We run lifting tables, indexers and transfer lines in dusty halls that are hosed down. Our own fitters keep them going and do every repair. We need a foot-mounted servo motor with a gearbox, a holding brake and a position encoder in one unit, 600 a year.

A raised load must stay up when the power fails, and one person must then be able to let it down by hand. The axis must know its position after a power cut without a homing run. Fitters must be able to look at the gear teeth and change the oil with the drive on its feet, and to renew bearings with an ordinary workshop press.

The drive stands on a flat bed, its shaft axis 115 mm up. Four M12 fixings lie 165 mm apart along the axis and 135 mm across it. The shaft end is 35 k6 x 70 mm with a 10 x 8 x 56 key and an M12 end hole; its shoulder is 30 mm ahead of the front fixings.

Our cabinets have a 510 to 720 V link and are set for a servo motor of 48 Nm at stall and 3,000 rpm. They supply 24 V for the brake. The cables end in an M40 power plug and an RJ45 data plug that also carries 24 V.

The maker is a general machine shop. Its lathe takes 300 mm of length, and it cannot grind gear teeth.

| Need | Target or limit |
|---|---|
| Continuous output | 100 Nm at 740 rpm |
| Peak output torque | 480 Nm, reversing |
| Side load at mid shaft end | 5,650 N to 20 rpm; 1,700 N at 740 rpm |
| Torque held without power | at least 250 Nm at the output |
| Hand release | at most 150 N on a 200 mm lever |
| Backlash at the output | at most 20 arc minutes |
| Position kept | over at least 800 output turns |
| Length, width, height | 750 x 300 x 260 mm |
| Mass | at most 80 kg |
| Surroundings | up to 40 °C, IP65 |

## Design

**Getting 4:1 onto one line**

The cabinets want 3,000 rpm and the machine wants 740, so the ratio is about 4.05. With 96% efficiency the motor must give 100 / (4.05 x 0.96) = 26 Nm continuously and 123 Nm at the 480 Nm peak.

A motor without gears would need nearly four times the active length for that peak, some 600 mm, before brake, encoder and shaft end. That breaks the 750 mm limit. A single gear pair with a 17-tooth pinion of module 2.5 needs 69 teeth on the wheel and about 114 mm between centres. With the motor beside the output the drive is some 365 mm wide; with the motor above, 325 mm high. A planetary set is in line, but a hob cannot cut its ring gear.

So I use two helical stages with equal 70 mm centres, which fold back onto the motor's axis: 23:44 of module 2, then 17:36 of module 2.5, ratio 4.05. The countershaft lies 45 degrees below on the near side. Its two gears have the same hand, so their thrusts oppose: 3.4 kN against 1.5 kN at peak.

At peak the second mesh carries 480 / 0.0475 = 10.1 kN on a 30 mm face, about 400 MPa at the tooth root with a form factor of 3. I take case-hardened 16MnCr5. Nobody here can grind flanks, so the teeth are hobbed thin, with 0.17 mm of backlash per mesh, and I expect 0.13 mm after the quench. That is 9.4 + 4.6 = 14 arc minutes at the output.

**A heavy load ahead of a short bearing pair**

The output wheel and the motor's pinion meet end to end, with only 2 mm between the pinion and the output shaft. A bearing between them would need an inner wall where the wheels have to pass. So the wheel is overhung, and both output bearings sit in the nose, middles 41.5 mm apart.

The side load acts 65 mm ahead of the front one, which carries 5,650 x 106.5 / 41.5 = 14.5 kN. That is about the whole static rating of a ball bearing of this size, so it is an NUP1009 roller bearing, which also locates the shaft. The rear one takes 17.5 kN from the tooth's tangential force alone, so it is a full-complement NCF3008. The 42CrMo4 shaft is weakest at the undercut behind the 35 mm end: 49 MPa in bending and 60 in torsion, 115 combined before the notch effect.

The case is sand-cast grey iron, which suits 600 a year and a cored oil room. Aluminium would be lighter, but 80 K of warming would open the 75 mm bearing bore by 75 x 80 x 11e-6 = 0.07 mm against the steel ring. The four bearing seats all step down towards the rear, so they are bored from the nose. A 120 x 37.5 mm top opening lets in both wheels, the larger 100 mm across and 30 wide, and later shows the second stage's teeth. The first stage lies behind it and needs an endoscope. Gutters lead splash oil between the output bearings, and a lip keeps a pool there.

The wheels have keys, but press fits of 0.04 and 0.06 mm carry the reversing torque, so the keys are not hammered loose. Less the keyways, and at a friction of 0.1, they grip to about 370 and 780 Nm against 227 and 480. The pinion has a 20 mm journal pressed 0.06 mm tight into the rotor. A way for a jacking screw, 12.5 mm wide, runs through it and leaves a pressure of 0.06 / 20 x 206,000 / (1.77 + 2.28) = 153 MPa. Over 29 mm and at a friction of 0.1 that grips to about 280 Nm against 123; a solid journal would reach 400. At peak the journal's undercut sees 162 MPa in bending and 104 in torsion, 242 combined before the notch effect.

**A rotor longer than the lathe**

The motor has 8 poles and 12 needle-wound teeth in a 150 mm stack. At stall the magnet surface sees 48 / (2π x 0.052² x 0.15), about 19 kPa of shear, modest for a motor without a fan. A fan would clog in this dust. I estimate 370 W of loss at the continuous point and a frame at 115 °C in 40 °C air.

The rotor is 393 mm long without its pinion, and the lathe takes 300. I make it in lengths of 286.5 and 156.5 mm, shrunk together in the middle of the stack. A solid steel core is shrunk over both and splints the joint; a pile of sheets would not stiffen it.

The frame is aluminium. Iron would add about 16 kg over its 3.5 litres of metal and break the 80 kg limit. The stator housing is extruded, since its section is constant, then bored 0.25 mm tight on the stack. It outgrows the stack by about 174 x 90 x 11e-6 = 0.17 mm when hot, so some grip remains. Front section, band and rear shield are sand castings, joined by spigots, O-rings and four M8 tie screws. The band encloses the front winding heads, at the price of one more sealed joint.

**Holding a load, and letting it down**

On the output the brake would need 250 Nm; on the rotor it needs 62. I put it at the drive end, so its torque never crosses the rotor's joint. Eight springs of 285 N press on two faces at about 51 mm radius: 2,280 x 2 x 0.051 x 0.35 = 81 Nm.

Pushing the armature from one side would tilt it, so a yoke with two toes rocks between stubs on both sides of the frame, and a separate stirrup lever, not drawn, takes both. The toes act at about 7.4 mm, so 2,380 N needs 18 Nm, and I allow 25 with friction. Two return springs lift the toes clear afterwards.

**Leads, assembly and repair**

The encoder counts 4,096 turns. It and its interface board sit under the rear cap, beside a sealed RJ45 socket. The M40 connector is on the far side of the rear shield, turned forward. The brake's pair runs through a notch in the stack to a plug on the brake. Leads that cross a frame joint have slack, so the joint can be opened first.

The motor is built up on its iron adapter: front section, brake, rotor, band, stator, shield, encoder, cap. In the gearbox the wheels go in from above and the shafts are pressed in from the front. A 30 mm port behind the countershaft lets the press support the rear bearing's inner ring, and later push the shaft out. The motor then goes on with eight studs and nuts. Last, the drive hangs from its two eyes while a block is screwed on under the motor. Oil has filler, level and drain plugs.

**Against the brief**

- 100 Nm at 740 rpm: the gearing gives 101 Nm at 741 rpm; heating to be tested.
- 480 Nm peak: the press fits hold by the sums above. The shafts' fatigue strength isn't shown: the notch effect has still to be worked out, first at the pinion journal's 242 MPa, where the undercut is drawn square and needs a radius. The output key sees 27.4 kN on 46 x 3 mm, about 200 MPa, so it wants a tight hub; key, tooth and bearing life and the motor's 123 Nm to be tested.
- Side load: the output shaft's 115 MPa leaves out the notch, so its strength waits for the same sum; bearing life to be tested.
- Power-off holding: 81 x 4.05 = 328 Nm new, about 290 after 0.7 mm of lining wear; friction to be tested.
- Hand release: 125 N estimated with greased toes, but 2 x (8.8 + 2.8 + 3.7) / 0.2 = 153 N if they run dry, which misses the 150; a grease that lasts in the brake's heat has to be chosen, and the pull is to be tested.
- Backlash: 14 arc minutes expected, to be measured after hardening.
- Position: 4,096 / 4.05 = 1,011 turns, met; whether encoder and board bear the heat of a 115 °C frame must be checked against their ratings.
- Size: 680 x 264 x 258 mm over connector, release stubs and the motor's lifting eye, met without the guard.
- Mass: 72 kg estimated without the guard, to be weighed with it.
- 48 Nm at stall, 3,000 rpm on a 510 V link, 40 °C and IP65: to be tested.
- Oil change on its feet: met, with a side drain 15 mm above the bed. Sight of the teeth: met for the second stage, only by endoscope for the first; is that enough for your fitters?
- Bearings renewed with a press: met, at the motor's front bearing once a screw has drawn the pinion.
- Bed, shaft end and cable plugs: feet at 165 x 135 mm, axis at 115 mm, end 35 x 70 mm, M40 and RJ45, met.
- Lathe's limit: met for every turned length, but the joined rotor shaft must be trued at 393 mm, which needs a grinder that long; the maker must say whether he has one or sends it out.

There are weak spots, and I accept only some of them. The gearbox's shafts press out, but the motor's front bearing can be renewed only once the pinion is drawn from its blind bore. A solid pinion would take some 40 kN and a purpose-made puller, so this one is bored through and has an M12 thread in its toothed end, masked when the teeth are hardened. An M12 x 100 screw of grade 10.9, threaded to its head, pushes on the bottom of the bore; it bears 84.3 x 830 = 70 kN, and the journal needs 153 x 0.1 x π x 20 x 29 = 28 kN. The centre of mass lies behind the feet, so on these alone the drive would tip unless bolted down, and with one eye it would need a sling round the motor. So an 18 mm block is screwed under the stator housing, 1 mm short of the 115 - 96 = 19 mm down to the bed, and the motor has a lifting eye of its own. The eye's 13 mm thread would pierce the rear shield's 11 mm wall, and an 8 mm boss would leave only 0.2 mm under the drill's point. A 10 mm boss leaves 2 mm, and the eye reaches 115 + 96 + 10 + 36.5 = 257.5 mm. The rear feet have only about 23 mm of headroom under the flange, so they want studs and nuts. The frame is too hot to touch, and so is the gear case with its oil at about 100 °C. Both need a perforated guard that leaves the release stubs and their lever free, so protection from burns is missed so far. The guard's gap and open area have to be worked out from the motor's 370 W and the gears' loss, with ways to the top cover, the plugs and the foot bolts, all within 300 x 260 mm, and the heating has to be tested with that on. Unground teeth will be louder than ground ones. The two near feet of the casting are fed through an 11 mm wall, so they are poured against chills, and the first casting should be sectioned.

The model below still lacks the guard, the stirrup lever and the radius in the pinion's undercut. The drive can't be released until all three are in, the open sums and the check of the encoder's and board's ratings are done, the grease and the grinder are settled, the tests above are passed and you have said whether the endoscope will do.

design.py (build123d, millimetres) builds the pieces and their assembly, and ends with product, the parts list, where each made piece names the folder of its shop programs. Its other words: bodies: what moves as one, the first standing still; joins: how the copies of a body hold; joints: a tree, each at 0 in the pose drawn; holds_by: the pair that keeps a setting, or hand, or load; stops: copies that meet at the end of a range; couples: gears, screws, belts and cables; followers: pushed along until they touch; springs: their two ends; cables: drawn only; order: each copy with the way it comes from, and how far; show: about six seconds of the product at work; stands: false if it is held, hung or bolted down; mounted: what a wall, door or bench holds; yearly: how many are made in a year; spec: the ratings, loads, sizes and flows of such a product; drives: what moves each axis; tools: tool points with their payload. Part 1 of 3:

FILE: design.py
"""Inline helical servo geared motor: 48 Nm servo motor with spring brake and absolute encoder on a two-stage, foot-mounted gearbox.

The pieces on the main axis are built along z, which lies along the product's x; their x is the product's y and their y points up.
Stations (names that end in _AT) are measured along the axis from the motor's flange face.
A turned profile is a list of corners (diameter, z), with a chamfer or a Round as a third value; an outline is a list of corners (x, y, radius).
"""

from functools import cache
from math import acos, atan, atan2, cos, degrees, hypot, pi, radians, sin, tan

from build123d import *


AXIS_HEIGHT = 115
DRAFT = tan(radians(1))
STOCK = 2.5  # on the machined faces of castings
K5, H6, H7 = 0.01, 0.01, 0.02  # ISO 286: a shaft seat, a locating bore and a floating bore, over their nominal sizes
TIGHT = {20: 0.06, 28: 0.04, 36: 0.07, 40: 0.06, 50: 0.05, 55: 0.08}  # interference of the press and shrink fits, by diameter
KEY_TIGHT, RUBBER_TIGHT = 0.03, 0.3  # P9 keyseats; the rubber skins of seals and cap
GEAR_PILOT_PLAY, PILOT_PLAY = 0.04, 0.1
GASKET, GASKET_SHEET = 0.5, 0.6  # as squeezed and as cut
SHIM = 0.5
TAP_DRILL = {3: 2.5, 4: 3.3, 5: 4.2, 6: 5, 8: 6.8, 12: 10.2, 9.73: 8.8, 13.16: 11.8}
PITCH = {3: 0.5, 4: 0.7, 5: 0.8, 6: 1, 8: 1.25, 12: 1.75, 9.73: 0.907, 13.16: 1.337}
G18, G14 = 9.73, 13.16  # ISO 228 pipe threads G1/8 and G1/4
POINT = 0.5 / tan(radians(70))  # height of a 140 degree drill point, for each mm of diameter

# Gearing, 23:44 and 17:36 for a ratio of 4.05; module, teeth, hand and width of each gear
CENTRES, COUNTER_ANGLE = 70, 225
COUNTER = (CENTRES * cos(radians(COUNTER_ANGLE)), CENTRES * sin(radians(COUNTER_ANGLE)))
BACKLASH = 0.17  # of each mesh as hobbed, half from either gear; 0.13 once hardened, which is 14 minutes of arc at the output
HELIX_1 = degrees(acos(2 * (23 + 44) / (2 * CENTRES)))
HELIX_2 = degrees(acos(2.5 * (17 + 36) / (2 * CENTRES)))
PINION_1 = dict(module=2, teeth=23, helix=-HELIX_1, width=26)
WHEEL_1 = dict(module=2, teeth=44, helix=HELIX_1, width=22)
PINION_2 = dict(module=2.5, teeth=17, helix=HELIX_2, width=34)
WHEEL_2 = dict(module=2.5, teeth=36, helix=-HELIX_2, width=30)
PINION_1_AT, WHEEL_1_AT, PINION_2_AT, WHEEL_2_AT = -125, -123, -165, -163
RATIO_1, RATIO_2 = WHEEL_1["teeth"] / PINION_1["teeth"], WHEEL_2["teeth"] / PINION_2["teeth"]

# Ball and roller bearings (bore, outside, width) and their stations
NUP1009, NCF3008, B6205, B6005, B6208, B6207 = (45, 75, 16), (40, 68, 21), (25, 52, 15), (25, 47, 12), (40, 80, 18), (35, 72, 17)
NOSE_BEARING_AT, ROLLER_AT, COUNTER_FRONT_AT, COUNTER_REAR_AT, FRONT_BEARING_AT, REAR_BEARING_AT = -228, -189, -181, -99, -52, 271
# Only the turning inner rings are tight. Their 8 microns come off a C3 clearance of 13 or more; the outer rings slide in.
NOSE_SEAT, ROLLER_SEAT, PINION_SEAT, WHEEL_SEAT, FRONT_SEAT = (size[1] + H6 for size in (NUP1009, NCF3008, B6205, B6005, B6208))
REAR_SEAT = B6207[1] + H7
COUNTER_FLOOR_AT, COUNTER_RELIEF = COUNTER_REAR_AT + B6005[2], (40, 1.5)
ANVIL_PORT, ANVIL_CAP_AT = 30, -74  # through it the press bears on the rear inner ring, and the countershaft is pushed out again
# Retaining rings DIN 471 and 472 by seat: groove diameter, thickness, radial width
SHAFT_RING = {40: (37.5, 1.75, 4.4), 50: (47, 2, 5.1)}
BORE_RING = {52: (55, 2, 4.7), 75: (78, 2.5, 6.6), 80: (83.5, 2.5, 7)}
RING_PLAY = {1.75: 0.1, 2: 0.15, 2.5: 0.15}
# Parallel keys DIN 6885 A: width, height, length, depth in the shaft
OUTPUT_KEY, WHEEL_2_KEY, WHEEL_1_KEY, HUB_KEY = (10, 8, 56, 5), (12, 8, 28, 5), (8, 7, 25, 4), (8, 7, 20, 4)

# Gear housing
SOLE, TOP = -AXIS_HEIGHT, 78
NOSE_AT, COLLAR_AT, CASE_FRONT_AT, PARTING_AT, CASE_REAR_AT, CASE_FLANGE_AT = -240, -212, -186, -106, -73, -64
NOSE_R, COLLAR_R, COLLAR_RISE, SCALLOP_R = 46, 64, 10, 27
COUNTER_BOSS_R, COUNTER_BOSS_AT = 32, -195
SPARE_BOSS = (40, 32, 3)  # the blind ring for a third stage's bore: outside, inside and height
CASE_FRONT = [(-78.5, 81, 2), (-78.5, 41, 20), (-84, 24, 20), (-84, -93, 8), (-70, -109, 8), (70, -109, 8), (84, -93, 8), (84, 24, 20), (78.5, 41, 20), (78.5, 81, 2)]
CASE_BULGE = [(-81, 81, 2), (-81, 43, 14), (-106, -8, 14), (-106, -75, 12), (-72, -109, 8), (72, -109, 8), (86, -93, 8), (86, 24, 20), (81, 41, 20), (81, 81, 2)]
CASE_NOTCHED = [(-51, 81, 3), (-81, 57, 3), *CASE_BULGE[1:-1], (81, 57, 3), (51, 81, 3)]
CASE_REAR = [(-34, 80, 12), (-66, 54, 12), (-75, 41, 14), (-84, 16, 14), (-84, -86, 12), (-64, -106, 8), (66, -106, 8), (80, -91, 8), (82, 18, 20), (75, 40, 20), (66, 54, 12), (34, 80, 12)]
ROOM_FRONT = [(-56, 60, 8), (-71, 43, 8), (-77.5, 22, 10), (-77.5, -91, 8), (-67, -102, 8), (67, -102, 8), (77.5, -91, 8), (77.5, 22, 10), (71, 43, 8), (56, 60, 8)]
ROOM_BULGE = [(-56, 60, 8), (-73, 43, 8), (-100, -10, 10), (-100, -73, 8), (-71, -102, 8), (67, -102, 8), (79, -91, 8), (79, 22, 10), (73, 43, 8), (56, 60, 8)]
ROOM_FRONT_AT, ROOM_REAR_AT, LIP_AT, LIP_BORE, PINION_PORT = -178, -84, -165, 62, 70
# Splash runs off the bearing tube into a gutter on each side, and through a window in between the output bearings.
# It goes back over the lip, which keeps the lowest rollers of both in oil at rest.
GUTTER_R, GUTTER_AT, GUTTER_DAM, OIL_WINDOW = 56, COLLAR_AT + 9, (14, 6), (16, 12)  # dam and window: height and length
OPENING_AT, OPENING = -152.25, (120, 37.5)
RAIL_IN, RAIL_OUT, RAIL_HIGH, RAIL_FRONT_AT, RAIL_REAR_AT = 48, 87.5, 26.5, -233, -38
FOOT_HOLES, FOOT_HOLE_D = [(x, z) for x in (-67.5, 67.5) for z in (-220, -55)], 13.5  # M12 bolts on 165 x 135
FLANGE_R, FLANGE_SIDE, CASE_PILOT, CASE_PILOT_DEEP = 87, 82, 100, 7
STUD_CIRCLE, STUD_LENGTH, STUD_DEEP = 150, 32, 12
STUDS = [(STUD_CIRCLE / 2 * cos(radians(a)), STUD_CIRCLE / 2 * sin(radians(a))) for a in (22.5 + 45 * k for k in range(8))]
VENT, VENT_D = (0, 58.5), 6  # passage from the adapter's plug into the case
EYE_AT, LEVEL, DRAIN = -109, (-32, -165), (-100, -103)
EYE_BOSS, LEVEL_PAD, BREATHER_ROOM = (10, 54), (-75.5, 17, 23), 8  # inside the case: radius and underside; face, height and length; radius
LEVEL_SEAT, DRAIN_SEAT, PLUG_SPOT, DRAIN_DEEP = -82, -86, 16, 20
COVER_AT, COVER_SIZE, COVER_THICK, EYE_ROOM = -153, (154, 66), 5, 14
COVER_SCREWS = [(x, z) for x in (-69, -23, 23, 69) for z in (-178, -127)]
BREATHER, FILLER = (0, -167), (36, -159)

# Output shaft 35 k6 x 70; its length, key and DIN 332 M12 end hole
SHAFT_END_AT, SHAFT_D, SHAFT_LONG, SEAL_TRACK = -320, 35, 70, 50
OUTPUT_SEAL, ROTOR_SEAL, BORE_CAP, ANVIL_CAP = (50, 75, 8), (38, 62, 8), (52, 6.5), (ANVIL_PORT, 6)  # DIN 3760 seals and end caps
WHEEL_1_BORE, WHEEL_1_HUB_AT = 28, -129

# Adapter and motor flange: pilot 180, four M12 on 215
PLATE_AT, SQUARE_AT, SPIGOT_AT, NECK_R = -52, -18, -69, 55
ADAPTER_FACE_AT = CASE_FLANGE_AT + GASKET
SQUARE, SQUARE_R, MOTOR_PILOT, MOTOR_PILOT_DEEP = 194, 42, 180, 4
FLANGE_BOLTS = [(215 / 2 * cos(radians(a)), 215 / 2 * sin(radians(a))) for a in (45, 135, 225, 315)]
RIB_WIDE, RIB_TOP, NECK_PLUG_AT = 27, 76, -44

# Motor frame
HALF, CHANNEL, LOBE_R, CHANNEL_R, RELIEF_R, RELIEF_END_AT = 96, 65, 10, 12, 13, 97.5
MOTOR_FLANGE, BAND_AT, STATOR_AT, SHIELD_AT, SHIELD_END_AT, LUG_AT = 13.5, 86, 106, 269, 315, 319
SPIGOT_D, SPIGOT_LONG, FRAME_BORE = 182, 6, 170
SEAM, FLANGE_SEAM, SHIELD_TAPER = 0.5, 1, 3
CORD, GLAND_DEEP, GLAND_WIDE = 1.5, 1.15, 2  # O-rings of 1.5 mm cord
FLANGE_RING, FRAME_RING, CAP_RING, RELEASE_RING, STUB_RING = 184, 179, 79, 15.5, 7.5  # their bores
TIES = [(x, y) for x in (-84, 84) for y in (-52, 52)]
LUG_TIES, SUNK_TIES = [t for t in TIES if t[1] > 0], [t for t in TIES if t[1] < 0]
TIE_HOLE, TIE_SINK, SUNK_AT, LONG_TIE, SHORT_TIE = 9, 14, 289, 250, 220
RELEASE_AT, RELEASE_PAD, PLATE_SIZE, PLATE_THICK, PLATE_SCREW, PLATE_HOLE = 65, 94, (24, 31), 4, 12, 3.4
SIDES = (-1, 1)  # a stirrup lever takes the brake's release by a stub on each side; the far one
PLUG_AT, PLUG_PAD, PLUG_FLANGE, PLUG_SCREW, PLUG_PORT = 291, 94, (40, 58), (14, 24), 28  # M40 power connector on the far side
EARTH, EARTH_AT, SHIELD_FLOOR_AT = (52, -44), 299, 305
SHIELD_EYE_AT, SHIELD_EYE_SEAT, SHIELD_EYE_THREAD, SHIELD_EYE_BOSS = 284, HALF + 10, 14, (26, 297)  # the motor's own lifting eye; its boss's width and rear end
MOTOR_BLOCK, MOTOR_BLOCK_AT, BLOCK_SCREW, BLOCK_SINK, BLOCK_THREAD = (100, 30, 18), 215, 38, (11, 7), 10  # under the motor, 1 mm clear of the bed
SENSOR_WAY_D, SENSOR_WAY_AT, SENSOR_NOTCH = 8, 300.5, (10, 38)  # the sensor's plug goes straight from the power port to a notch beside the encoder

# Stator: 12 teeth, each needle-wound with 56 turns of 1.25 mm wire in five layers (38% of the slot)
# At 26 Nm and 3000 rpm the motor loses about 370 W, half of it in the iron; in air at 40 C the frame reaches 115 C and the winding 130 C.
STACK_AT, STACK, SHEET, SHEETS, STATOR_OD, STATOR_BORE = STATOR_AT + SPIGOT_LONG + 0.5, 150, 0.35, 425, 174, 107  # the sheets bear bonding varnish, and are baked into one block
TEETH, TOOTH_WIDE, SLOT_MOUTH, COIL_IN, COIL_OUT, COIL_HEAD, LINER = 12, 16, 3.5, 57.5, 74, 12, 0.3
LANE, WEDGE_HALF, END_DISC = 3.2, 6, (168, 3)  # the needle's way between two coils, which the phase separator then fills
SLOT_FLOOR_R = (COIL_OUT + LINER) / cos(pi / TEETH)
LEAD_NOTCH = (7, 7)
STATOR_TIGHT = 0.25  # the frame goes on at 140 C; it outgrows the stack by 0.17 at rated load, and by 0.22 at the limit of class F
STATOR_RECESS = SPIGOT_D - 0.15  # as bored; the stack opens the stator housing's two recesses to their size before the spigots go in
SENSOR, SENSOR_PAD = (14, 5, 3), (24, 14, 0.5)

# Rotor: 8 poles in 4 staggered rings
POLES, MAGNET_RINGS, MAGNET_THICK, MAGNET_ARC, STAGGER, BANDAGE = 8, 4, 5, 36, 3.75, 0.4
CORE_D, CORE_BORE, CORE_HOLES, DISC_D, DISC_THICK = 94, 55, (8, 75, 10), 102, 5
JOURNAL_D, JOURNAL_LONG, ROTOR_END_AT, TAPER_D, TAPER_LONG = 20, 32, 294, 9.25, 11  # encoder taper 1:10

BRAKE_AT, BRAKE_LONG, BRAKE_D, BRAKE_BORE, AIR_GAP = 12, 38, 152, 62, 0.3
COIL_GROOVE, BRAKE_CIRCLE, BRAKE_LEAD_AT = (84, 118, 28), 135, 27
ARMATURE_THICK, ARMATURE_BORE, LINING_THICK, LINING_D, COUNTER_THICK, PLATE_BORE = 10, 64, 10, 122, 8, 82
ARMATURE_AT = BRAKE_AT + BRAKE_LONG + AIR_GAP
LINING_AT = ARMATURE_AT + ARMATURE_THICK
COUNTER_PLATE_AT = LINING_AT + LINING_THICK
SLEEVE = (6.6, 10, COUNTER_PLATE_AT - BRAKE_AT - BRAKE_LONG)
BRAKE_SCREWS = [(BRAKE_CIRCLE / 2 * cos(radians(a)), BRAKE_CIRCLE / 2 * sin(radians(a))) for a in (45, 135, 225, 315)]
BRAKE_SPRINGS = [(BRAKE_CIRCLE / 2 * cos(radians(a + b)), BRAKE_CIRCLE / 2 * sin(radians(a + b))) for a in (0, 90, 180, 270) for b in (-22.5, 22.5)]
SPRING = dict(wire=2.2, outer=11, active_coils=8, free_length=33.5, fitted_length=27)
SPRING_POCKET = (11.5, SPRING["fitted_length"] - AIR_GAP)
SPLINE, HUB_AT, HUB_BORE = dict(module=2, teeth=36, helix=0, width=22), 58, 50
SPLINE_THIN, HUB_LEAD_IN, DISC_LEAD_IN, HUB_ROOM = 0.16, 2.2, 1.5, (80, 3)
BRAKE_PLUG, BRAKE_PLUG_Y, BRAKE_PLUG_SCREW = (24, 8, 7), 60, (0, 70)

# Hand release: two stubs in PTFE-lined bushes rock a yoke, whose toes push the armature back. Inside the oval plates
# Let go, the brake's springs give each side 8.8 Nm against 2.8 of friction in the bush and 0.9 at the greased toe (3.7 if dry).
# The return springs then take the toes clear, and lay the wings under them on the counter plate.
YOKE_IN, YOKE_OUT, YOKE_THICK, YOKE_ROOM, YOKE_ROOM_AT = 78.5, 85.5, 15, 173, 44
TOE_IN, TOE_OUT, TOE_HALF, TOE_THICK, WING_LOW, WING_FRONT, WING_REAR = 66, 76.8, 8, 8, 17, 2, COUNTER_PLATE_AT - RELEASE_AT
STUB_D, STUB_PLAY, STUB_SQUARE, STUB_END, STUB_DEEP, YOKE_PIN, YOKE_PIN_R = 10, 0.03, 7, 111, 7.5, (4, 14), 81.7
RELEASE_D, RELEASE_BUSH, BUSH_AT, PLATE_COLLAR = 18, (10, 12, 10), YOKE_OUT + 0.3, (14, 2)
RETURN_SPRINGS = [(side * 70, -12.5) for side in SIDES]
RETURN_SPRING = dict(wire=0.9, outer=6, active_coils=7, free_length=16.5, fitted_length=RELEASE_AT - WING_FRONT - BRAKE_AT - BRAKE_LONG)
RELEASE_SWING = 7.4  # 0.7 of play for the lining's wear, then the air gap

# Encoder, cap and interface board
ENCODER_AT, ENCODER_D, ENCODER_LONG, ENCODER_ROOM, ENCODER_SCREW = 297, 58, 35, 60, 34
CAP_AT, CAP_FLANGE, CAP_R, CAP_KNEE_AT, CAP_END_AT, CAP_WALL = SHIELD_END_AT - 2, (104, 6), 42, 341, 360, 4  # flange and crown
CAP_RIB = (8, 2.5)
CAP_SCREWS = [(47 * cos(radians(a)), 47 * sin(radians(a))) for a in (45, 135, 225, 315)]
SOCKET_AT, SOCKET_PAD, SOCKET_PORT, SOCKET_SCREW = 332, 48, 18, 13  # sealed RJ45 socket on the far side
BOARD_AT, BOARD_D, BOARD_THICK = 342, 64, 1.6
BOARD_PLUGS = {"link": (24, 0), "encoder": (-9, 22), "sensor": (21, -14)}
BOARD_SCREWS = [(22 * cos(radians(a)), 22 * sin(radians(a))) for a in (60, 180, 300)]


class Round(float):
    """The radius of a profile's corner."""


def corners(profile):
    """A profile's points, with its chamfers cut."""
    points = []
    for k, (d, z, *edge) in enumerate(profile):
        if not edge or isinstance(edge[0], Round):
            points.append((d / 2, z))
            continue
        for other in (profile[k - 1], profile[(k + 1) % len(profile)]):
            dr, dz = (other[0] - d) / 2, other[1] - z
            points.append((d / 2 + dr * edge[0] / hypot(dr, dz), z + dz * edge[0] / hypot(dr, dz)))
    return points


def half_section(profile):
    face = Face(Wire.make_polygon([(r, z, 0) for r, z in corners(profile)]))
    for d, z, *edge in profile:
        if edge and isinstance(edge[0], Round):
            face = face.fillet_2d(edge[0], [face.vertices().sort_by_distance((d / 2, z, 0))[0]])
    return Plane.XZ * face


def turned(profile):
    with BuildPart() as piece:
        revolve(half_section(profile), Axis.Z)
    return piece.part


def ring_profile(bore, outside, start, end, edge=0.5):
    return [(bore, start, edge), (outside, start, edge), (outside, end, edge), (bore, end, edge)]


def grooves_section(grooves):
    """Ring grooves, each (inner diameter, outer diameter, from, to)."""
    return [half_section([(a, start), (b, start), (b, end), (a, end)]) for a, b, start, end in grooves]


def shaft_groove(seat, face):
    """The groove of a DIN 471 ring whose rear side lies at face."""
    d, thick, _ = SHAFT_RING[seat]
    return d, seat + 2, face - thick - RING_PLAY[thick], face


def bore_groove(seat, start):
    d, thick, _ = BORE_RING[seat]
    return seat - 2, d, start, start + thick + RING_PLAY[thick]


def undercut(d, start):
    """Run-out for the grinding wheel at a shoulder."""
    return d - 0.6, d + 1, start, start + 2


def gland(start):
    """O-ring groove in the spigot that begins at start."""
    return SPIGOT_D - 2 * GLAND_DEEP, SPIGOT_D + 1, start + 2, start + 2 + GLAND_WIDE


def face_gland(bore, face):
    """O-ring groove in a face that looks forward."""
    return bore, bore + 2 * GLAND_WIDE, face, face + GLAND_DEEP


def rounded(outline, z=0, grow=0):
    """The face of an anticlockwise outline at z, grown all round."""
    arcs = []
    for k, (x, y, r) in enumerate(outline):
        here = Vector(x, y, z)
        come, go = (here - Vector(*outline[k - 1][:2], z)).normalized(), (Vector(*outline[(k + 1) % len(outline)][:2], z) - here).normalized()
        turn = atan2(come.cross(go).Z, come.dot(go))
        side, out = (1 if turn > 0 else -1), Vector(come.Y + go.Y, -come.X - go.X, 0).normalized()
        here, r = here + out * (grow / cos(turn / 2)), max(r + side * grow, 0.8)
        leg = r * tan(abs(turn) / 2)
        arcs.append((here - come * leg, here - out * (side * r * (1 / cos(turn / 2) - 1)), here + go * leg))
    return Face(Wire([e for k, arc in enumerate(arcs) for e in (Edge.make_line(arcs[k - 1][2], arc[0]), Edge.make_three_point_arc(*arc))]))


def rectangle(x0, y0, x1, y1, r):
    return [(x0, y0, r), (x1, y0, r), (x1, y1, r), (x0, y1, r)]


def blend(a, b, share):
    return [tuple(p + (q - p) * share for p, q in zip(u, v)) for u, v in zip(a, b)]


def level(y):
    """The level plane at y, looking up; on it x is x, and y is minus the station."""
    return Plane((0, y, 0), (1, 0, 0), (0, 1, 0))


def mouth(x, y, z, out):
    """The mouth of a hole, with its z out of the metal."""
    return Plane((x, y, z), z_dir=out).location


def drilled(d, deep):
    with BuildPart() as hole:
        revolve(half_section([(0, 0), (d, 0), (d, -deep), (0, -deep - POINT * d)]), Axis.Z)
    return hole.part


def drill_depth(size, deep):
    return deep + 3 * PITCH[size]


def tapped(size, deep):
    core, full = TAP_DRILL[size], drill_depth(size, deep)
    with BuildPart() as hole:
        revolve(half_section([(0, 0), (size, 0), (size, -deep), (core, -deep), (core, -full), (0, -full - POINT * core)]), Axis.Z)
    return hole.part


def bored(d, deep):
    with BuildPart() as hole:
        Cylinder(d / 2, deep, align=(Align.CENTER, Align.CENTER, Align.MAX))
    return hole.part


def led_in(d, deep, edge=0.5):
    """A bore with a chamfer at its mouth."""
    return turned([(0, 0), (d + 2 * edge, 0), (d, -edge), (d, -deep), (0, -deep)])


def pitch_radius(gear):
    return gear["module"] * gear["teeth"] / 2 / cos(radians(gear["helix"]))


def tip_diameter(gear):
    return 2 * (pitch_radius(gear) + gear["module"])


def twist(gear, along):
    return degrees(along * tan(radians(gear["helix"])) / pitch_radius(gear))


def gear_section(gear, thin=BACKLASH / 2, over=0.2):
    """Involute teeth of 20 degrees, with a tooth on +x; the tips stand over the blank."""
    count, pitch = gear["teeth"], pitch_radius(gear)
    pressure = atan(tan(radians(20)) / cos(radians(gear["helix"])))
    base, root, tip = pitch * cos(pressure), pitch - 1.25 * gear["module"], pitch + gear["module"] + over
    involute = lambda a: tan(a) - a
    half = lambda r: pi / 2 / count - thin / 2 / pitch + involute(pressure) - involute(acos(min(base / r, 1)))
    radii = [root + (tip - root) * k / 6 for k in range(7)]
    polar = lambda r, a: Vector(r * cos(a), r * sin(a))
    edges = []
    for middle in (2 * pi * k / count for k in range(count)):
        rise, fall = [polar(r, middle - half(r)) for r in radii], [polar(r, middle + half(r)) for r in radii[::-1]]
        edges += [Edge.make_spline(rise), Edge.make_three_point_arc(rise[-1], polar(tip, middle), fall[0]), Edge.make_spline(fall),
                  Edge.make_three_point_arc(fall[-1], polar(root, middle + pi / count), polar(root, middle + 2 * pi / count - half(root)))]
    return Face(Wire(edges))


def toothed(gear):
    """The toothed rim from z = 0 to its width."""
    return Solid.extrude_linear_with_rotation(gear_section(gear, over=0), (0, 0, 0), (0, 0, gear["width"]), twist(gear, gear["width"]))


def meshed(gear, gear_at, mate, mate_at, mate_turn, toward):
    """The turn at which gear meshes with a mate that lies in the direction toward."""
    tooth = mate_turn + twist(mate, gear_at - mate_at) - toward - 180
    return toward + (180 - mate["teeth"] * tooth) % 360 / gear["teeth"]


def keyseat(key, seat, at):
    """The pocket for a key on the +x side of a seat, centred at a station."""
    with BuildPart() as pocket:
        with BuildSketch(Plane((seat / 2 - key[3], 0, at), (0, 0, 1), (1, 0, 0))):
            SlotOverall(key[2], key[0] - KEY_TIGHT)
        extrude(amount=key[1])
    return pocket.part


def keyway_top(key, seat):
    return seat / 2 - key[3] + key[1] + 0.3


def keyway(key, seat):
    return Face(Wire.make_polygon([(0, -key[0] / 2), (keyway_top(key, seat), -key[0] / 2), (keyway_top(key, seat), key[0] / 2), (0, key[0] / 2)]))


# ---------------------------------------------------------------- gearbox

def flange_outline(z, grow=0, top=TOP):
    """The round flange between case and adapter, with its four flats."""
    with BuildSketch(Plane.XY.offset(z)) as flange:
        Circle(FLANGE_R + grow)
        Rectangle(2 * (FLANGE_SIDE + grow), 2 * (top + grow), mode=Mode.INTERSECT)
    return flange.sketch.face()


def case_section(outline, z, less=0):
    return rounded(outline, z, -abs(z - PARTING_AT) * DRAFT - less)


def rail_section(side, z, high=RAIL_HIGH, narrow=0):
    x0, x1 = sorted((side * (RAIL_IN + narrow), side * (RAIL_OUT - narrow)))
    return case_section([(x0, SOLE - 4, 3), (x1, SOLE - 4, 3), (x1, SOLE + high, 5), (x0, SOLE + high, 5)], z)


@cache
def housing_outside():
    """The gear housing as it leaves the sand, with its stock, before the core is taken out."""
    with BuildPart() as case:
        loft([case_section(CASE_FRONT, -149), case_section(CASE_FRONT, CASE_FRONT_AT + 3), case_section(CASE_FRONT, CASE_FRONT_AT + 0.9, 0.9), case_section(CASE_FRONT, CASE_FRONT_AT, 3)], ruled=True)
        loft([case_section(blend(CASE_FRONT, CASE_BULGE, share), z) for z, share in ((-149, 0), (-143, 0.13), (-132, 0.9), (-128, 1), (PARTING_AT, 1))], ruled=True)
        loft([case_section(blend(CASE_NOTCHED, CASE_REAR, share), z) for z, share in ((PARTING_AT, 0), (-89, 0), (-86, 0.04), (-83, 0.17), (CASE_REAR_AT, 1))], ruled=True)
        loft([flange_outline(-86, 0.4, TOP + 1.5), flange_outline(CASE_FLANGE_AT + STOCK, 0, TOP + 1.5)], ruled=True)
        with Locations((0, COLLAR_RISE)):
            add(turned([(0, CASE_FRONT_AT + 1), (2 * COLLAR_R + 7, CASE_FRONT_AT + 1), (2 * COLLAR_R + 1, CASE_FRONT_AT - 1.5, Round(4)), (2 * COLLAR_R, COLLAR_AT, Round(4)), (0, COLLAR_AT)]))
        revolve(half_section([(0, COLLAR_AT + 1), (2 * NOSE_R + 10, COLLAR_AT + 1), (2 * NOSE_R + 1, COLLAR_AT - 2, Round(5)), (2 * NOSE_R, NOSE_AT - STOCK), (0, NOSE_AT - STOCK)]), Axis.Z)
        for angle in (22.5, 67.5, 112.5, 157.5, 292.5, 337.5):  # nose ribs
            loft([Rot(Z=angle) * rounded([(40, -foot, 1), (high, -3, 2.5), (high, 3, 2.5), (40, foot, 1)], z) for z, high, foot in ((CASE_FRONT_AT + 1, 76, 14), (NOSE_AT + 2, 52, 7))], ruled=True)
        with Locations((*COUNTER, COUNTER_BOSS_AT)):
            Cone(COUNTER_BOSS_R - 0.5, COUNTER_BOSS_R, 16, align=(Align.CENTER, Align.CENTER, Align.MIN))
        outside, inside, high = SPARE_BOSS
        with Locations((-COUNTER[0], COUNTER[1], CASE_FRONT_AT)):
            add(turned([(0, 1), (outside + 1, 1), (outside, -high, Round(1.2)), (inside, -high, Round(1.2)), (inside - 2, -1), (0, -1)]))
        for side in (-1, 1):
            loft([rail_section(side, RAIL_FRONT_AT, RAIL_HIGH - 2, 6), rail_section(side, RAIL_FRONT_AT + 7), rail_section(side, PARTING_AT),
                  rail_section(side, RAIL_REAR_AT - 10), rail_section(side, RAIL_REAR_AT, RAIL_HIGH - 2, 7)], ruled=True)
            for wall, toe in ((CASE_FRONT_AT + 4, CASE_FRONT_AT - 12), (CASE_REAR_AT - 4, CASE_REAR_AT + 6)):  # gussets from the rails to the walls
                x0, x1 = sorted((side * 54, side * 80))
                loft([rounded(rectangle(x0, SOLE + 14, x1, SOLE + 40, 4), wall), rounded(rectangle(x0 + 1, SOLE + 15, x1 - 1, SOLE + 24, 4), toe)], ruled=True)
    return case.part


@cache
def housing_core():
    """The oil room with its cored bores."""
    with BuildPart() as core:
        loft([rounded(ROOM_FRONT, ROOM_FRONT_AT, -3), rounded(ROOM_FRONT, ROOM_FRONT_AT + 3), rounded(ROOM_FRONT, -143), rounded(ROOM_BULGE, -125),
              rounded(ROOM_BULGE, ROOM_REAR_AT - 6), rounded(ROOM_BULGE, ROOM_REAR_AT, -5)], ruled=True)
        revolve(half_section([(0, ROOM_FRONT_AT + 1), (2 * GUTTER_R, ROOM_FRONT_AT + 1), (2 * GUTTER_R, GUTTER_AT, Round(4)), (0, GUTTER_AT)]), Axis.Z, 180)
        revolve(half_section([(0, COLLAR_AT), (88, COLLAR_AT), (84, LIP_AT, 2), (0, LIP_AT)]), Axis.Z, mode=Mode.SUBTRACT)
        with Locations((0, 0, ROOM_FRONT_AT)):
            Box(2 * GUTTER_R + 2, *GUTTER_DAM, align=(Align.CENTER, Align.MIN, Align.MAX), mode=Mode.SUBTRACT)
        with Locations((0, 0, GUTTER_AT)):
            Box(2 * GUTTER_R - 16, *OIL_WINDOW, align=(Align.CENTER, Align.MIN, Align.MIN))
        for start, end in ((COLLAR_AT, COUNTER_FRONT_AT + B6205[2]), (COUNTER_REAR_AT, ROOM_REAR_AT + 1)):
            with Locations((*COUNTER, (start + end) / 2)):
                Cylinder(COUNTER_BOSS_R + 2, end - start, mode=Mode.SUBTRACT)
        with BuildSketch(level(40)):
            with Locations((0, -OPENING_AT)):
                RectangleRounded(*OPENING, 8)
            with Locations((BREATHER[0], -BREATHER[1])):
                Circle(BREATHER_ROOM)
        extrude(amount=TOP - 30)
        with Locations(mouth(0, EYE_BOSS[1], EYE_AT, (0, -1, 0))):
            add(bored(2 * EYE_BOSS[0], 10), mode=Mode.SUBTRACT)
        with Locations((LEVEL_PAD[0], LEVEL[0] + 1.5, LEVEL[1] - 1.5)):
            Box(10, *LEVEL_PAD[1:], align=(Align.MAX, Align.CENTER, Align.CENTER), mode=Mode.SUBTRACT)
        revolve(half_section([(0, NOSE_AT - 10), (NUP1009[1] - 5, NOSE_AT - 10), (NUP1009[1] - 5, NOSE_BEARING_AT + 13), (NCF3008[1] - 5, NOSE_BEARING_AT + 14),
                              (NCF3008[1] - 5, LIP_AT - 6), (LIP_BORE - 4, LIP_AT - 5), (LIP_BORE - 4, -150), (0, -150)]), Axis.Z)
        with Locations((0, 0, ROOM_REAR_AT + 10)):
            Cylinder(PINION_PORT / 2, 50)
        with Locations((*COUNTER, COUNTER_BOSS_AT)):
            Cylinder(SCALLOP_R, 55, align=(Align.CENTER, Align.CENTER, Align.MAX))
            Cylinder(B6205[1] / 2 - STOCK, 40, align=(Align.CENTER, Align.CENTER, Align.MIN))
            Cylinder(B6005[1] / 2 - STOCK, COUNTER_FLOOR_AT - 2 - COUNTER_BOSS_AT, align=(Align.CENTER, Align.CENTER, Align.MIN))
    return core.part


NOSE_GROOVE = bore_groove(NUP1009[1], NOSE_BEARING_AT - SHIM - 2.65)
COUNTER_GROOVE = bore_groove(B6205[1], COUNTER_FRONT_AT - SHIM - 2.15)
COUNTER_SEAT_END_AT, COVER_THREAD, EYE_THREAD, DRAIN_THREAD = COUNTER_FRONT_AT + B6205[2] + 2, 12, 15, 10
LEVEL_THREAD = LEVEL_PAD[0] - LEVEL_SEAT + 2


def make_gear_housing():
    with BuildPart() as housing:
        add(housing_outside())
        add(housing_core(), mode=Mode.SUBTRACT)
        with Locations((0, (TOP + SOLE) / 2, NOSE_AT)):  # soles, top and nose face
            Box(250, TOP - SOLE, 250, align=(Align.CENTER, Align.CENTER, Align.MIN), mode=Mode.INTERSECT)
        with Locations((0, 0, CASE_FLANGE_AT)):  # flange face and pilot
            Box(180, 166, 10, align=(Align.CENTER, Align.CENTER, Align.MIN), mode=Mode.SUBTRACT)
        revolve(half_section([(0, CASE_FLANGE_AT), (CASE_PILOT + 1, CASE_FLANGE_AT), (CASE_PILOT, CASE_FLANGE_AT - 0.5), (CASE_PILOT, CASE_FLANGE_AT - CASE_PILOT_DEEP),
                              (0, CASE_FLANGE_AT - CASE_PILOT_DEEP)]), Axis.Z, mode=Mode.SUBTRACT)
        revolve(half_section([(0, NOSE_AT), (NOSE_SEAT + 2, NOSE_AT), (NOSE_SEAT, NOSE_AT + 1), (NOSE_SEAT, NOSE_BEARING_AT + NUP1009[2]), (ROLLER_SEAT, NOSE_BEARING_AT + NUP1009[2]),
                              (ROLLER_SEAT, ROLLER_AT + NCF3008[2]), (LIP_BORE, ROLLER_AT + NCF3008[2]), (LIP_BORE, LIP_AT), (0, LIP_AT)]), Axis.Z, mode=Mode.SUBTRACT)
        revolve(grooves_section([NOSE_GROOVE]), Axis.Z, mode=Mode.SUBTRACT)
        with BuildPart(mode=Mode.PRIVATE) as counter_bore:
            revolve(half_section([(0, COUNTER_BOSS_AT), (PINION_SEAT + 1, COUNTER_BOSS_AT), (PINION_SEAT, COUNTER_BOSS_AT + 0.5), (PINION_SEAT, COUNTER_SEAT_END_AT),
                                  (WHEEL_SEAT, COUNTER_SEAT_END_AT), (WHEEL_SEAT, COUNTER_FLOOR_AT), (COUNTER_RELIEF[0], COUNTER_FLOOR_AT),
                                  (COUNTER_RELIEF[0], COUNTER_FLOOR_AT + COUNTER_RELIEF[1]), (0, COUNTER_FLOOR_AT + COUNTER_RELIEF[1])]), Axis.Z)
            revolve(grooves_section([COUNTER_GROOVE]), Axis.Z)
        with Locations(COUNTER):
            add(counter_bore.part, mode=Mode.SUBTRACT)
        for hole, mouths in (
            (tapped(8, STUD_DEEP), [mouth(x, y, CASE_FLANGE_AT, (0, 0, 1)) for x, y in STUDS]),
            (bored(VENT_D, 28), [mouth(*VENT, CASE_FLANGE_AT, (0, 0, 1))]),
            (led_in(ANVIL_PORT, CASE_FLANGE_AT - COUNTER_FLOOR_AT), [mouth(*COUNTER, CASE_FLANGE_AT, (0, 0, 1))]),
            (tapped(6, COVER_THREAD), [mouth(x, TOP, z, (0, 1, 0)) for x, z in COVER_SCREWS]),
            (tapped(8, EYE_THREAD), [mouth(0, TOP, EYE_AT, (0, 1, 0))]),
            (bored(FOOT_HOLE_D, 30), [mouth(x, SOLE, z, (0, -1, 0)) for x, z in FOOT_HOLES]),
            (bored(PLUG_SPOT, 3), [mouth(LEVEL_SEAT - 3, *LEVEL, (-1, 0, 0)), mouth(DRAIN_SEAT - 3, *DRAIN, (-1, 0, 0))]),
            (bored(G18, LEVEL_THREAD), [mouth(LEVEL_SEAT, *LEVEL, (-1, 0, 0))]),
            (drilled(TAP_DRILL[G18], LEVEL_THREAD + 0.5), [mouth(LEVEL_SEAT, *LEVEL, (-1, 0, 0))]),
            (bored(G18, DRAIN_THREAD), [mouth(DRAIN_SEAT, *DRAIN, (-1, 0, 0))]),
            (drilled(TAP_DRILL[G18], DRAIN_DEEP), [mouth(DRAIN_SEAT, *DRAIN, (-1, 0, 0))]),
        ):
            with Locations(*mouths):
                add(hole, mode=Mode.SUBTRACT)
    return housing.part


def on_cover(x, z):
    return x, COVER_AT - z


def cover_outline():
    with BuildSketch() as cover:
        RectangleRounded(*COVER_SIZE, 7)
        with Locations(on_cover(0, EYE_AT)):
            Circle(EYE_ROOM, mode=Mode.SUBTRACT)
        with Locations(*[on_cover(*screw) for screw in COVER_SCREWS]):
            Circle(3.3, mode=Mode.SUBTRACT)
    return cover.sketch


def make_top_cover():
    with BuildPart() as cover:
        extrude(cover_outline(), COVER_THICK)
        for spot, thread in ((BREATHER, G14), (FILLER, G18)):
            with Locations(on_cover(*spot)):
                Hole(thread / 2)
    return cover.part


def make_cover_gasket():
    with BuildPart() as gasket:
        with BuildSketch():
            add(cover_outline())
            with Locations(on_cover(0, OPENING_AT)):
                RectangleRounded(*OPENING, 8, mode=Mode.SUBTRACT)
            with Locations(on_cover(*BREATHER)):
                Circle(BREATHER_ROOM, mode=Mode.SUBTRACT)
        extrude(amount=GASKET_SHEET)
    return gasket.part


def make_adapter_gasket():
    with BuildPart() as gasket:
        with BuildSketch():
            add(flange_outline(0))
            Circle(CASE_PILOT / 2 + 0.5, mode=Mode.SUBTRACT)
            with Locations(*STUDS):
                Circle(4.5, mode=Mode.SUBTRACT)
            with Locations(VENT):
                Circle(VENT_D / 2 + 0.5, mode=Mode.SUBTRACT)
        extrude(amount=GASKET_SHEET)
    return gasket.part


SHOULDER_AT, OUTPUT_END_AT = SHAFT_END_AT + SHAFT_LONG, -127
WHEEL_2_END_AT = WHEEL_2_AT + WHEEL_2["width"]
OUTPUT_KEY_AT, WHEEL_2_KEY_AT, END_THREAD = SHAFT_END_AT + SHAFT_LONG / 2, WHEEL_2_AT + WHEEL_2["width"] / 2, 28
CENTRE_HOLE = (6, 3 / tan(radians(30)))  # 60 degree centres
OUTPUT_SHAFT = [(0, SHAFT_END_AT), (SHAFT_D + K5, SHAFT_END_AT, 1), (SHAFT_D + K5, SHOULDER_AT), (SEAL_TRACK, SHOULDER_AT, 1.5), (SEAL_TRACK, NOSE_BEARING_AT, 0.3),
                (NUP1009[0] + K5, NOSE_BEARING_AT), (NUP1009[0] + K5, NOSE_BEARING_AT + 15, 0.8), (NCF3008[0] + K5, NOSE_BEARING_AT + 15),
                (NCF3008[0] + K5, OUTPUT_END_AT, 1), (CENTRE_HOLE[0], OUTPUT_END_AT), (0, OUTPUT_END_AT - CENTRE_HOLE[1])]
OUTPUT_GROOVES = [undercut(SHAFT_D, SHOULDER_AT - 2), undercut(NUP1009[0], NOSE_BEARING_AT), undercut(NCF3008[0], NOSE_BEARING_AT + 15), shaft_groove(40, WHEEL_2_END_AT + 1.85)]


def make_output_shaft():
    with BuildPart() as shaft:
        revolve(half_section(OUTPUT_SHAFT), Axis.Z)
        revolve(grooves_section(OUTPUT_GROOVES), Axis.Z, mode=Mode.SUBTRACT)
        with Locations(mouth(0, 0, SHAFT_END_AT, (0, 0, -1))):
            add(tapped(12, END_THREAD), mode=Mode.SUBTRACT)
            Cone(5, 8, 3 / tan(radians(30)), align=(Align.CENTER, Align.CENTER, Align.MAX), mode=Mode.SUBTRACT)
        add([keyseat(OUTPUT_KEY, SHAFT_D, OUTPUT_KEY_AT), keyseat(WHEEL_2_KEY, NCF3008[0], WHEEL_2_KEY_AT)], mode=Mode.SUBTRACT)
    return shaft.part


SPACER_SLEEVE = ring_profile(NCF3008[0] + 0.2, 50, 0, ROLLER_AT - NOSE_BEARING_AT - NUP1009[2])
WHEEL_SPACER = ring_profile(NCF3008[0] + 0.2, 47, 0, WHEEL_2_AT - ROLLER_AT - NCF3008[2])


def make_spacer_sleeve():
    return turned(SPACER_SLEEVE)


def make_wheel_spacer():
    return turned(WHEEL_SPACER)


WHEEL_2_BORE, WHEEL_1_FIT, JOURNAL_FIT = NCF3008[0] + K5 - TIGHT[NCF3008[0]], WHEEL_1_BORE + TIGHT[WHEEL_1_BORE], JOURNAL_D + TIGHT[JOURNAL_D]
OUTPUT_WHEEL = [(WHEEL_2_BORE, 0, 1), (tip_diameter(WHEEL_2), 0), (tip_diameter(WHEEL_2), WHEEL_2["width"]), (WHEEL_2_BORE, WHEEL_2["width"], 1)]
HUB_FRONT, HUB_REAR = WHEEL_1_HUB_AT - WHEEL_1_AT, COUNTER_REAR_AT - WHEEL_1_AT
FIRST_WHEEL = [(WHEEL_1_BORE, HUB_FRONT, 0.5), (46, HUB_FRONT, 1), (46, 0), (tip_diameter(WHEEL_1), 0), (tip_diameter(WHEEL_1), WHEEL_1["width"]),
               (37.5, WHEEL_1["width"]), (37.5, HUB_REAR, 0.3), (WHEEL_1_BORE, HUB_REAR, 0.5)]
JOURNAL_END = PINION_1["width"] + JOURNAL_LONG
PLUG_IN_PINION = [(0, 0), (tip_diameter(PINION_1), 0), (tip_diameter(PINION_1), PINION_1["width"]), (JOURNAL_FIT, PINION_1["width"]), (JOURNAL_FIT, JOURNAL_END, 1), (0, JOURNAL_END)]
PINION_GROOVES = [undercut(JOURNAL_D, PINION_1["width"])]
JACK_WAY = [(0, 0), (12, 0), (12, 20), (12.5, 20), (12.5, JOURNAL_END), (0, JOURNAL_END)]  # M12 for the screw that draws the pinion, then its way through the journal
FRONT_JOURNAL, REAR_JOURNAL = COUNTER_FRONT_AT - PINION_2_AT, COUNTER_REAR_AT - PINION_2_AT
WHEEL_1_SEAT, WHEEL_1_KEY_AT = WHEEL_1_HUB_AT - PINION_2_AT, (WHEEL_1_HUB_AT + COUNTER_REAR_AT) / 2 - PINION_2_AT
COUNTERSHAFT = [(0, FRONT_JOURNAL), (B6205[0] + K5, FRONT_JOURNAL, 1), (B6205[0] + K5, FRONT_JOURNAL + B6205[2]), (32, FRONT_JOURNAL + B6205[2]), (32, 0),
                (tip_diameter(PINION_2), 0), (tip_diameter(PINION_2), PINION_2["width"]), (36, PINION_2["width"]), (36, WHEEL_1_SEAT),
                (WHEEL_1_FIT, WHEEL_1_SEAT), (WHEEL_1_FIT, REAR_JOURNAL - 0.5, 0.8), (B6005[0] + K5, REAR_JOURNAL - 0.5),
                (B6005[0] + K5, REAR_JOURNAL + B6005[2], 1), (0, REAR_JOURNAL + B6005[2])]
COUNTER_GROOVES = [undercut(B6205[0], FRONT_JOURNAL + B6205[2] - 2), undercut(WHEEL_1_BORE, WHEEL_1_SEAT), undercut(B6005[0], REAR_JOURNAL - 0.5)]


def geared(profile, gear):
    """A turned blank with its teeth cut."""
    rim = 2 * (pitch_radius(gear) - 1.25 * gear["module"]) - 0.5
    with BuildPart() as blank:
        revolve(half_section(profile), Axis.Z)
        Cylinder(rim / 2, 400, mode=Mode.INTERSECT)
    with BuildPart() as piece:
        add(toothed(gear))
        Cylinder(rim / 2 - 0.5, 400, mode=Mode.SUBTRACT)
        add(blank.part)
    return piece.part


def make_output_wheel():
    with BuildPart() as wheel:
        add(geared(OUTPUT_WHEEL, WHEEL_2))
        extrude(keyway(WHEEL_2_KEY, NCF3008[0]), 50, both=True, mode=Mode.SUBTRACT)
    return wheel.part


def make_first_wheel():
    with BuildPart() as wheel:
        add(geared(FIRST_WHEEL, WHEEL_1))
        extrude(keyway(WHEEL_1_KEY, WHEEL_1_BORE), 50, both=True, mode=Mode.SUBTRACT)
    return wheel.part


def make_countershaft():
    with BuildPart() as shaft:
        add(geared(COUNTERSHAFT, PINION_2))
        revolve(grooves_section(COUNTER_GROOVES), Axis.Z, mode=Mode.SUBTRACT)
        add(keyseat(WHEEL_1_KEY, WHEEL_1_BORE, WHEEL_1_KEY_AT), mode=Mode.SUBTRACT)
    return shaft.part


def make_plug_in_pinion():
    with BuildPart() as pinion:
        add(geared(PLUG_IN_PINION, PINION_1))
        revolve(grooves_section(PINION_GROOVES), Axis.Z, mode=Mode.SUBTRACT)
        revolve(half_section(JACK_WAY), Axis.Z, mode=Mode.SUBTRACT)
    return pinion.part


def square_section(z, grow=0):
    return rounded(rectangle(-SQUARE / 2, -SQUARE / 2, SQUARE / 2, SQUARE / 2, SQUARE_R), z, grow)


@cache
def adapter_neck():
    with BuildPart() as neck:
        revolve(half_section([(0, PLATE_AT), (2 * NECK_R + 9, PLATE_AT), (2 * NECK_R, PLATE_AT + 2, Round(4)), (2 * NECK_R, -38, Round(10)), (2 * NECK_R + 30, SQUARE_AT), (0, SQUARE_AT)]), Axis.Z)
        with BuildSketch(Plane.XY.offset(PLATE_AT)):
            RectangleRounded(2 * FLANGE_SIDE - 2, RIB_WIDE, 2)
            RectangleRounded(RIB_WIDE, 2 * RIB_TOP + 3, 2)
        extrude(amount=SQUARE_AT - PLATE_AT)
    return neck.part

@cache
def adapter_outside():
    with BuildPart() as adapter:
        add(adapter_neck())
        loft([flange_outline(PLATE_AT, 0.1), flange_outline(ADAPTER_FACE_AT - STOCK, -0.2)], ruled=True)
        with Locations((0, 0, SPIGOT_AT - STOCK)):
            Cone(CASE_PILOT / 2 + 2, CASE_PILOT / 2 + STOCK, 8, align=(Align.CENTER, Align.CENTER, Align.MIN))
        loft([square_section(SQUARE_AT), square_section(STOCK, -0.4)], ruled=True)
    return adapter.part


ADAPTER_CORE = [(0, SPIGOT_AT - 10), (ROTOR_SEAL[1] - 5, SPIGOT_AT - 10), (ROTOR_SEAL[1] - 5, -53), (B6208[1] - 5, -49), (B6208[1] - 5, -27), (92, -27, Round(5)),
                (116, -9, Round(5)), (164, -9, Round(4)), (164, 10), (0, 10)]
BEARING_END_AT = FRONT_BEARING_AT + B6208[2]
ADAPTER_BORE = [(0, SPIGOT_AT), (ROTOR_SEAL[1] + 2, SPIGOT_AT), (ROTOR_SEAL[1], SPIGOT_AT + 1), (ROTOR_SEAL[1], -56), (72, -56), (72, FRONT_BEARING_AT), (FRONT_SEAT, FRONT_BEARING_AT),
                (FRONT_SEAT, -28), (B6208[1] + 2, -27), (B6208[1] + 2, -MOTOR_PILOT_DEEP), (MOTOR_PILOT, -MOTOR_PILOT_DEEP), (MOTOR_PILOT, -0.5), (MOTOR_PILOT + 1, 0), (0, 0)]
ADAPTER_SKIN = [(0, SPIGOT_AT), (CASE_PILOT - GEAR_PILOT_PLAY, SPIGOT_AT, 0.8), (CASE_PILOT - GEAR_PILOT_PLAY, ADAPTER_FACE_AT), (260, ADAPTER_FACE_AT), (260, 0), (0, 0)]
ADAPTER_GROOVE = bore_groove(B6208[1], BEARING_END_AT)
NECK_SPOT, NECK_THREAD, NECK_DEEP, VENT_DEEP = 20, 14, 19, 20


def make_adapter_shield():
    with BuildPart() as adapter:
        add(adapter_outside())
        revolve(half_section(ADAPTER_SKIN), Axis.Z, mode=Mode.INTERSECT)
        for section in (half_section(ADAPTER_CORE), half_section(ADAPTER_BORE), *grooves_section([ADAPTER_GROOVE])):
            revolve(section, Axis.Z, mode=Mode.SUBTRACT)
        for hole, mouths in (
            (bored(9, PLATE_AT - ADAPTER_FACE_AT), [mouth(x, y, PLATE_AT, (0, 0, 1)) for x, y in STUDS]),
            (bored(12, -SQUARE_AT), [mouth(x, y, 0, (0, 0, 1)) for x, y in FLANGE_BOLTS]),
            (drilled(VENT_D, VENT_DEEP), [mouth(*VENT, ADAPTER_FACE_AT, (0, 0, -1))]),
            (bored(NECK_SPOT, 4), [mouth(0, RIB_TOP + 4, NECK_PLUG_AT, (0, 1, 0))]),
            (bored(G14, NECK_THREAD), [mouth(0, RIB_TOP, NECK_PLUG_AT, (0, 1, 0))]),
            (drilled(TAP_DRILL[G14], NECK_DEEP), [mouth(0, RIB_TOP, NECK_PLUG_AT, (0, 1, 0))]),
        ):
            with Locations(*mouths):
                add(hole, mode=Mode.SUBTRACT)
    return adapter.part


# ---------------------------------------------------------------- motor frame

FRAME = [corner for a, b in ((1, 0), (0, 1), (-1, 0), (0, -1)) for corner in
         [(a * x - b * y, b * x + a * y, r) for x, y, r in ((HALF, CHANNEL, LOBE_R), (CHANNEL, CHANNEL, CHANNEL_R), (CHANNEL, HALF, LOBE_R))]]


def reliefs(start, end, r_start, r_end):
    """Room for the flange screws and their key in the four channels."""
    with BuildPart() as room:
        with Locations(*[(x, y, start) for x, y in FLANGE_BOLTS]):
            Cone(r_start, r_end, end - start, align=(Align.CENTER, Align.CENTER, Align.MIN))
    return room.part


def spigot_skin(face):
    """The machined end of a section whose spigot points rearward from face."""
    return [(260, face), (SPIGOT_D - PILOT_PLAY, face), (SPIGOT_D - PILOT_PLAY, face + SPIGOT_LONG, 0.8)]


def recess(face, way, d=SPIGOT_D):
    """The counterbore that takes a spigot; way is the direction into the metal."""
    return [(d + 1.6, face), (d, face + 0.8 * way), (d, face + (SPIGOT_LONG + 0.3) * way)]


FRONT_PARTING_AT, BOLT_SEAT_AT = MOTOR_FLANGE, MOTOR_FLANGE - 1.5
FRONT_ROOM = [(0, -10), (67, -10), (66, BRAKE_AT + 2), (166.5, BRAKE_AT + 2, Round(4)), (169.8, BAND_AT + 10), (0, BAND_AT + 10)]
FRONT_SKIN = [(0, 0.5 - MOTOR_PILOT_DEEP), (MOTOR_PILOT - PILOT_PLAY, 0.5 - MOTOR_PILOT_DEEP, 0.8), (MOTOR_PILOT - PILOT_PLAY, 0), (260, 0), *spigot_skin(BAND_AT), (0, BAND_AT + SPIGOT_LONG)]
BRAKE_SEAT = [(0, BRAKE_AT), (BRAKE_D + 0.1, BRAKE_AT), (BRAKE_D + 0.1, BRAKE_AT + 3), (0, BRAKE_AT + 3)]
TIE_THREAD, PLATE_THREAD, BOLT_SPOT, PAD_SIZE = 20, 5, 20, (PLATE_SIZE[0] + 2, PLATE_SIZE[1] + 2)
FLANGE_GLAND = face_gland(FLANGE_RING, 0)


@cache
def front_casting():
    with BuildPart() as front:
        loft([rounded(FRAME, FRONT_PARTING_AT, 0.5), rounded(FRAME, BAND_AT + STOCK, 0.5 - (BAND_AT + STOCK - FRONT_PARTING_AT) * DRAFT)], ruled=True)
        add(reliefs(FRONT_PARTING_AT, BAND_AT + STOCK, RELIEF_R - 0.7, RELIEF_R + 0.7), mode=Mode.SUBTRACT)
        loft([square_section(FRONT_PARTING_AT), square_section(-STOCK, -0.3)], ruled=True)
        revolve(half_section([(0, -6), (MOTOR_PILOT + 4, -6), (MOTOR_PILOT + 5, 0), (0, 0)]), Axis.Z)
        revolve(half_section([(0, BAND_AT), (SPIGOT_D + 4, BAND_AT), (SPIGOT_D + 3, BAND_AT + SPIGOT_LONG + 2), (0, BAND_AT + SPIGOT_LONG + 2)]), Axis.Z)
        revolve(half_section(FRONT_ROOM), Axis.Z, mode=Mode.SUBTRACT)
    return front.part


def oval(size):
    """A circle with two flats, as wide and high as size."""
    with BuildSketch() as shape:
        Circle(size[1] / 2)
        Rectangle(size[0], size[1] + 1, mode=Mode.INTERSECT)
        fillet(shape.vertices().filter_by(lambda v: abs(v.X) > 1), 4)
    return shape.sketch


def release_pad(side):
    return Plane((side * RELEASE_PAD, 0, RELEASE_AT), (0, 0, 1), (side, 0, 0))


def make_front_section():
    with BuildPart() as front:
        add(front_casting())
        revolve(half_section(FRONT_SKIN), Axis.Z, mode=Mode.INTERSECT)
        chamfer(front.faces().filter_by(Plane.XY).filter_by_position(Axis.Z, -0.1, 0.1)[0].outer_wire().edges(), FLANGE_SEAM)
        revolve([half_section(BRAKE_SEAT), *grooves_section([gland(BAND_AT), FLANGE_GLAND, (0, YOKE_ROOM, YOKE_ROOM_AT, STATOR_AT)])], Axis.Z, mode=Mode.SUBTRACT)
        for side in SIDES:
            extrude(release_pad(side) * oval(PAD_SIZE), 3, mode=Mode.SUBTRACT)
        for hole, mouths in (
            (bored(13.5, 15), [mouth(x, y, BOLT_SEAT_AT, (0, 0, 1)) for x, y in FLANGE_BOLTS]),
            (bored(BOLT_SPOT, 2), [mouth(x, y, BOLT_SEAT_AT + 2, (0, 0, 1)) for x, y in FLANGE_BOLTS]),
            (tapped(8, TIE_THREAD), [mouth(x, y, BAND_AT, (0, 0, 1)) for x, y in TIES]),
            (bored(6, 20), [mouth(x, y, BRAKE_AT, (0, 0, 1)) for x, y in BRAKE_SCREWS]),
            (led_in(RELEASE_D, 12), [release_pad(side).location for side in SIDES]),
            (tapped(3, PLATE_THREAD), [release_pad(side).location * Pos(Y=y) for side in SIDES for y in (-PLATE_SCREW, PLATE_SCREW)]),
        ):
            with Locations(*mouths):
                add(hole, mode=Mode.SUBTRACT)
    return front.part


BAND_SKIN = [(FRAME_BORE, STATOR_AT + SPIGOT_LONG), (FRAME_BORE, BAND_AT + SPIGOT_LONG + 0.3), *recess(BAND_AT, 1)[::-1], (260, BAND_AT), *spigot_skin(STATOR_AT)]


@cache
def band_casting():
    with BuildPart() as band:
        loft([rounded(FRAME, z, 0.1 - abs(z - RELIEF_END_AT) * DRAFT - 0.1) for z in (BAND_AT - STOCK, RELIEF_END_AT, STATOR_AT + STOCK)], ruled=True)
        add(reliefs(BAND_AT - STOCK, RELIEF_END_AT, RELIEF_R + 0.3, RELIEF_R), mode=Mode.SUBTRACT)
        revolve(half_section([(0, STATOR_AT), (SPIGOT_D + 5, STATOR_AT), (SPIGOT_D + 4, STATOR_AT + SPIGOT_LONG + 2), (0, STATOR_AT + SPIGOT_LONG + 2)]), Axis.Z)
        revolve(half_section([(0, BAND_AT - 5), (FRAME_BORE - 4, BAND_AT - 5), (FRAME_BORE - 5, RELIEF_END_AT), (FRAME_BORE - 4, STATOR_AT + 10), (0, STATOR_AT + 10)]), Axis.Z, mode=Mode.SUBTRACT)
    return band.part


def make_band():
    with BuildPart() as band:
        add(band_casting())
        revolve(half_section(BAND_SKIN), Axis.Z, mode=Mode.INTERSECT)
        revolve(grooves_section([gland(STATOR_AT)]), Axis.Z, mode=Mode.SUBTRACT)
        with Locations(*[(x, y, STATOR_AT) for x, y in TIES]):
            Hole(TIE_HOLE / 2)
    return band.part


STATOR_SEAT, EXTRUDED_BORE, VOID_D = STATOR_OD - STATOR_TIGHT, 171, 12
VOIDS = [(y, x * 83 / 84) for x, y in TIES]  # in the lobes that carry no screw
STATOR_BORE_PROFILE = [(0, STATOR_AT), *recess(STATOR_AT, 1, STATOR_RECESS), (STATOR_SEAT, STATOR_AT + SPIGOT_LONG + 0.3), (STATOR_SEAT, SHIELD_AT - SPIGOT_LONG - 0.3),
                       *recess(SHIELD_AT, -1, STATOR_RECESS)[::-1], (0, SHIELD_AT)]


def extruded_section():
    with BuildSketch() as section:
        add(rounded(FRAME))
        Circle(EXTRUDED_BORE / 2, mode=Mode.SUBTRACT)
        with Locations(*TIES):
            Circle(TIE_HOLE / 2, mode=Mode.SUBTRACT)
        with Locations(*VOIDS):
            Circle(VOID_D / 2 - 1, mode=Mode.SUBTRACT)
    return section.sketch


def make_stator_housing():
    with BuildPart() as housing:
        extrude(Plane.XY.offset(STATOR_AT) * extruded_section(), SHIELD_AT - STATOR_AT)
        chamfer([e for face in housing.faces().filter_by(Plane.XY) for e in face.outer_wire().edges()], SEAM)
        revolve(half_section(STATOR_BORE_PROFILE), Axis.Z, mode=Mode.SUBTRACT)
        with Locations(*[mouth(x, -HALF, MOTOR_BLOCK_AT, (0, -1, 0)) for x in (-BLOCK_SCREW, BLOCK_SCREW)]):
            add(tapped(6, BLOCK_THREAD), mode=Mode.SUBTRACT)
    return housing.part
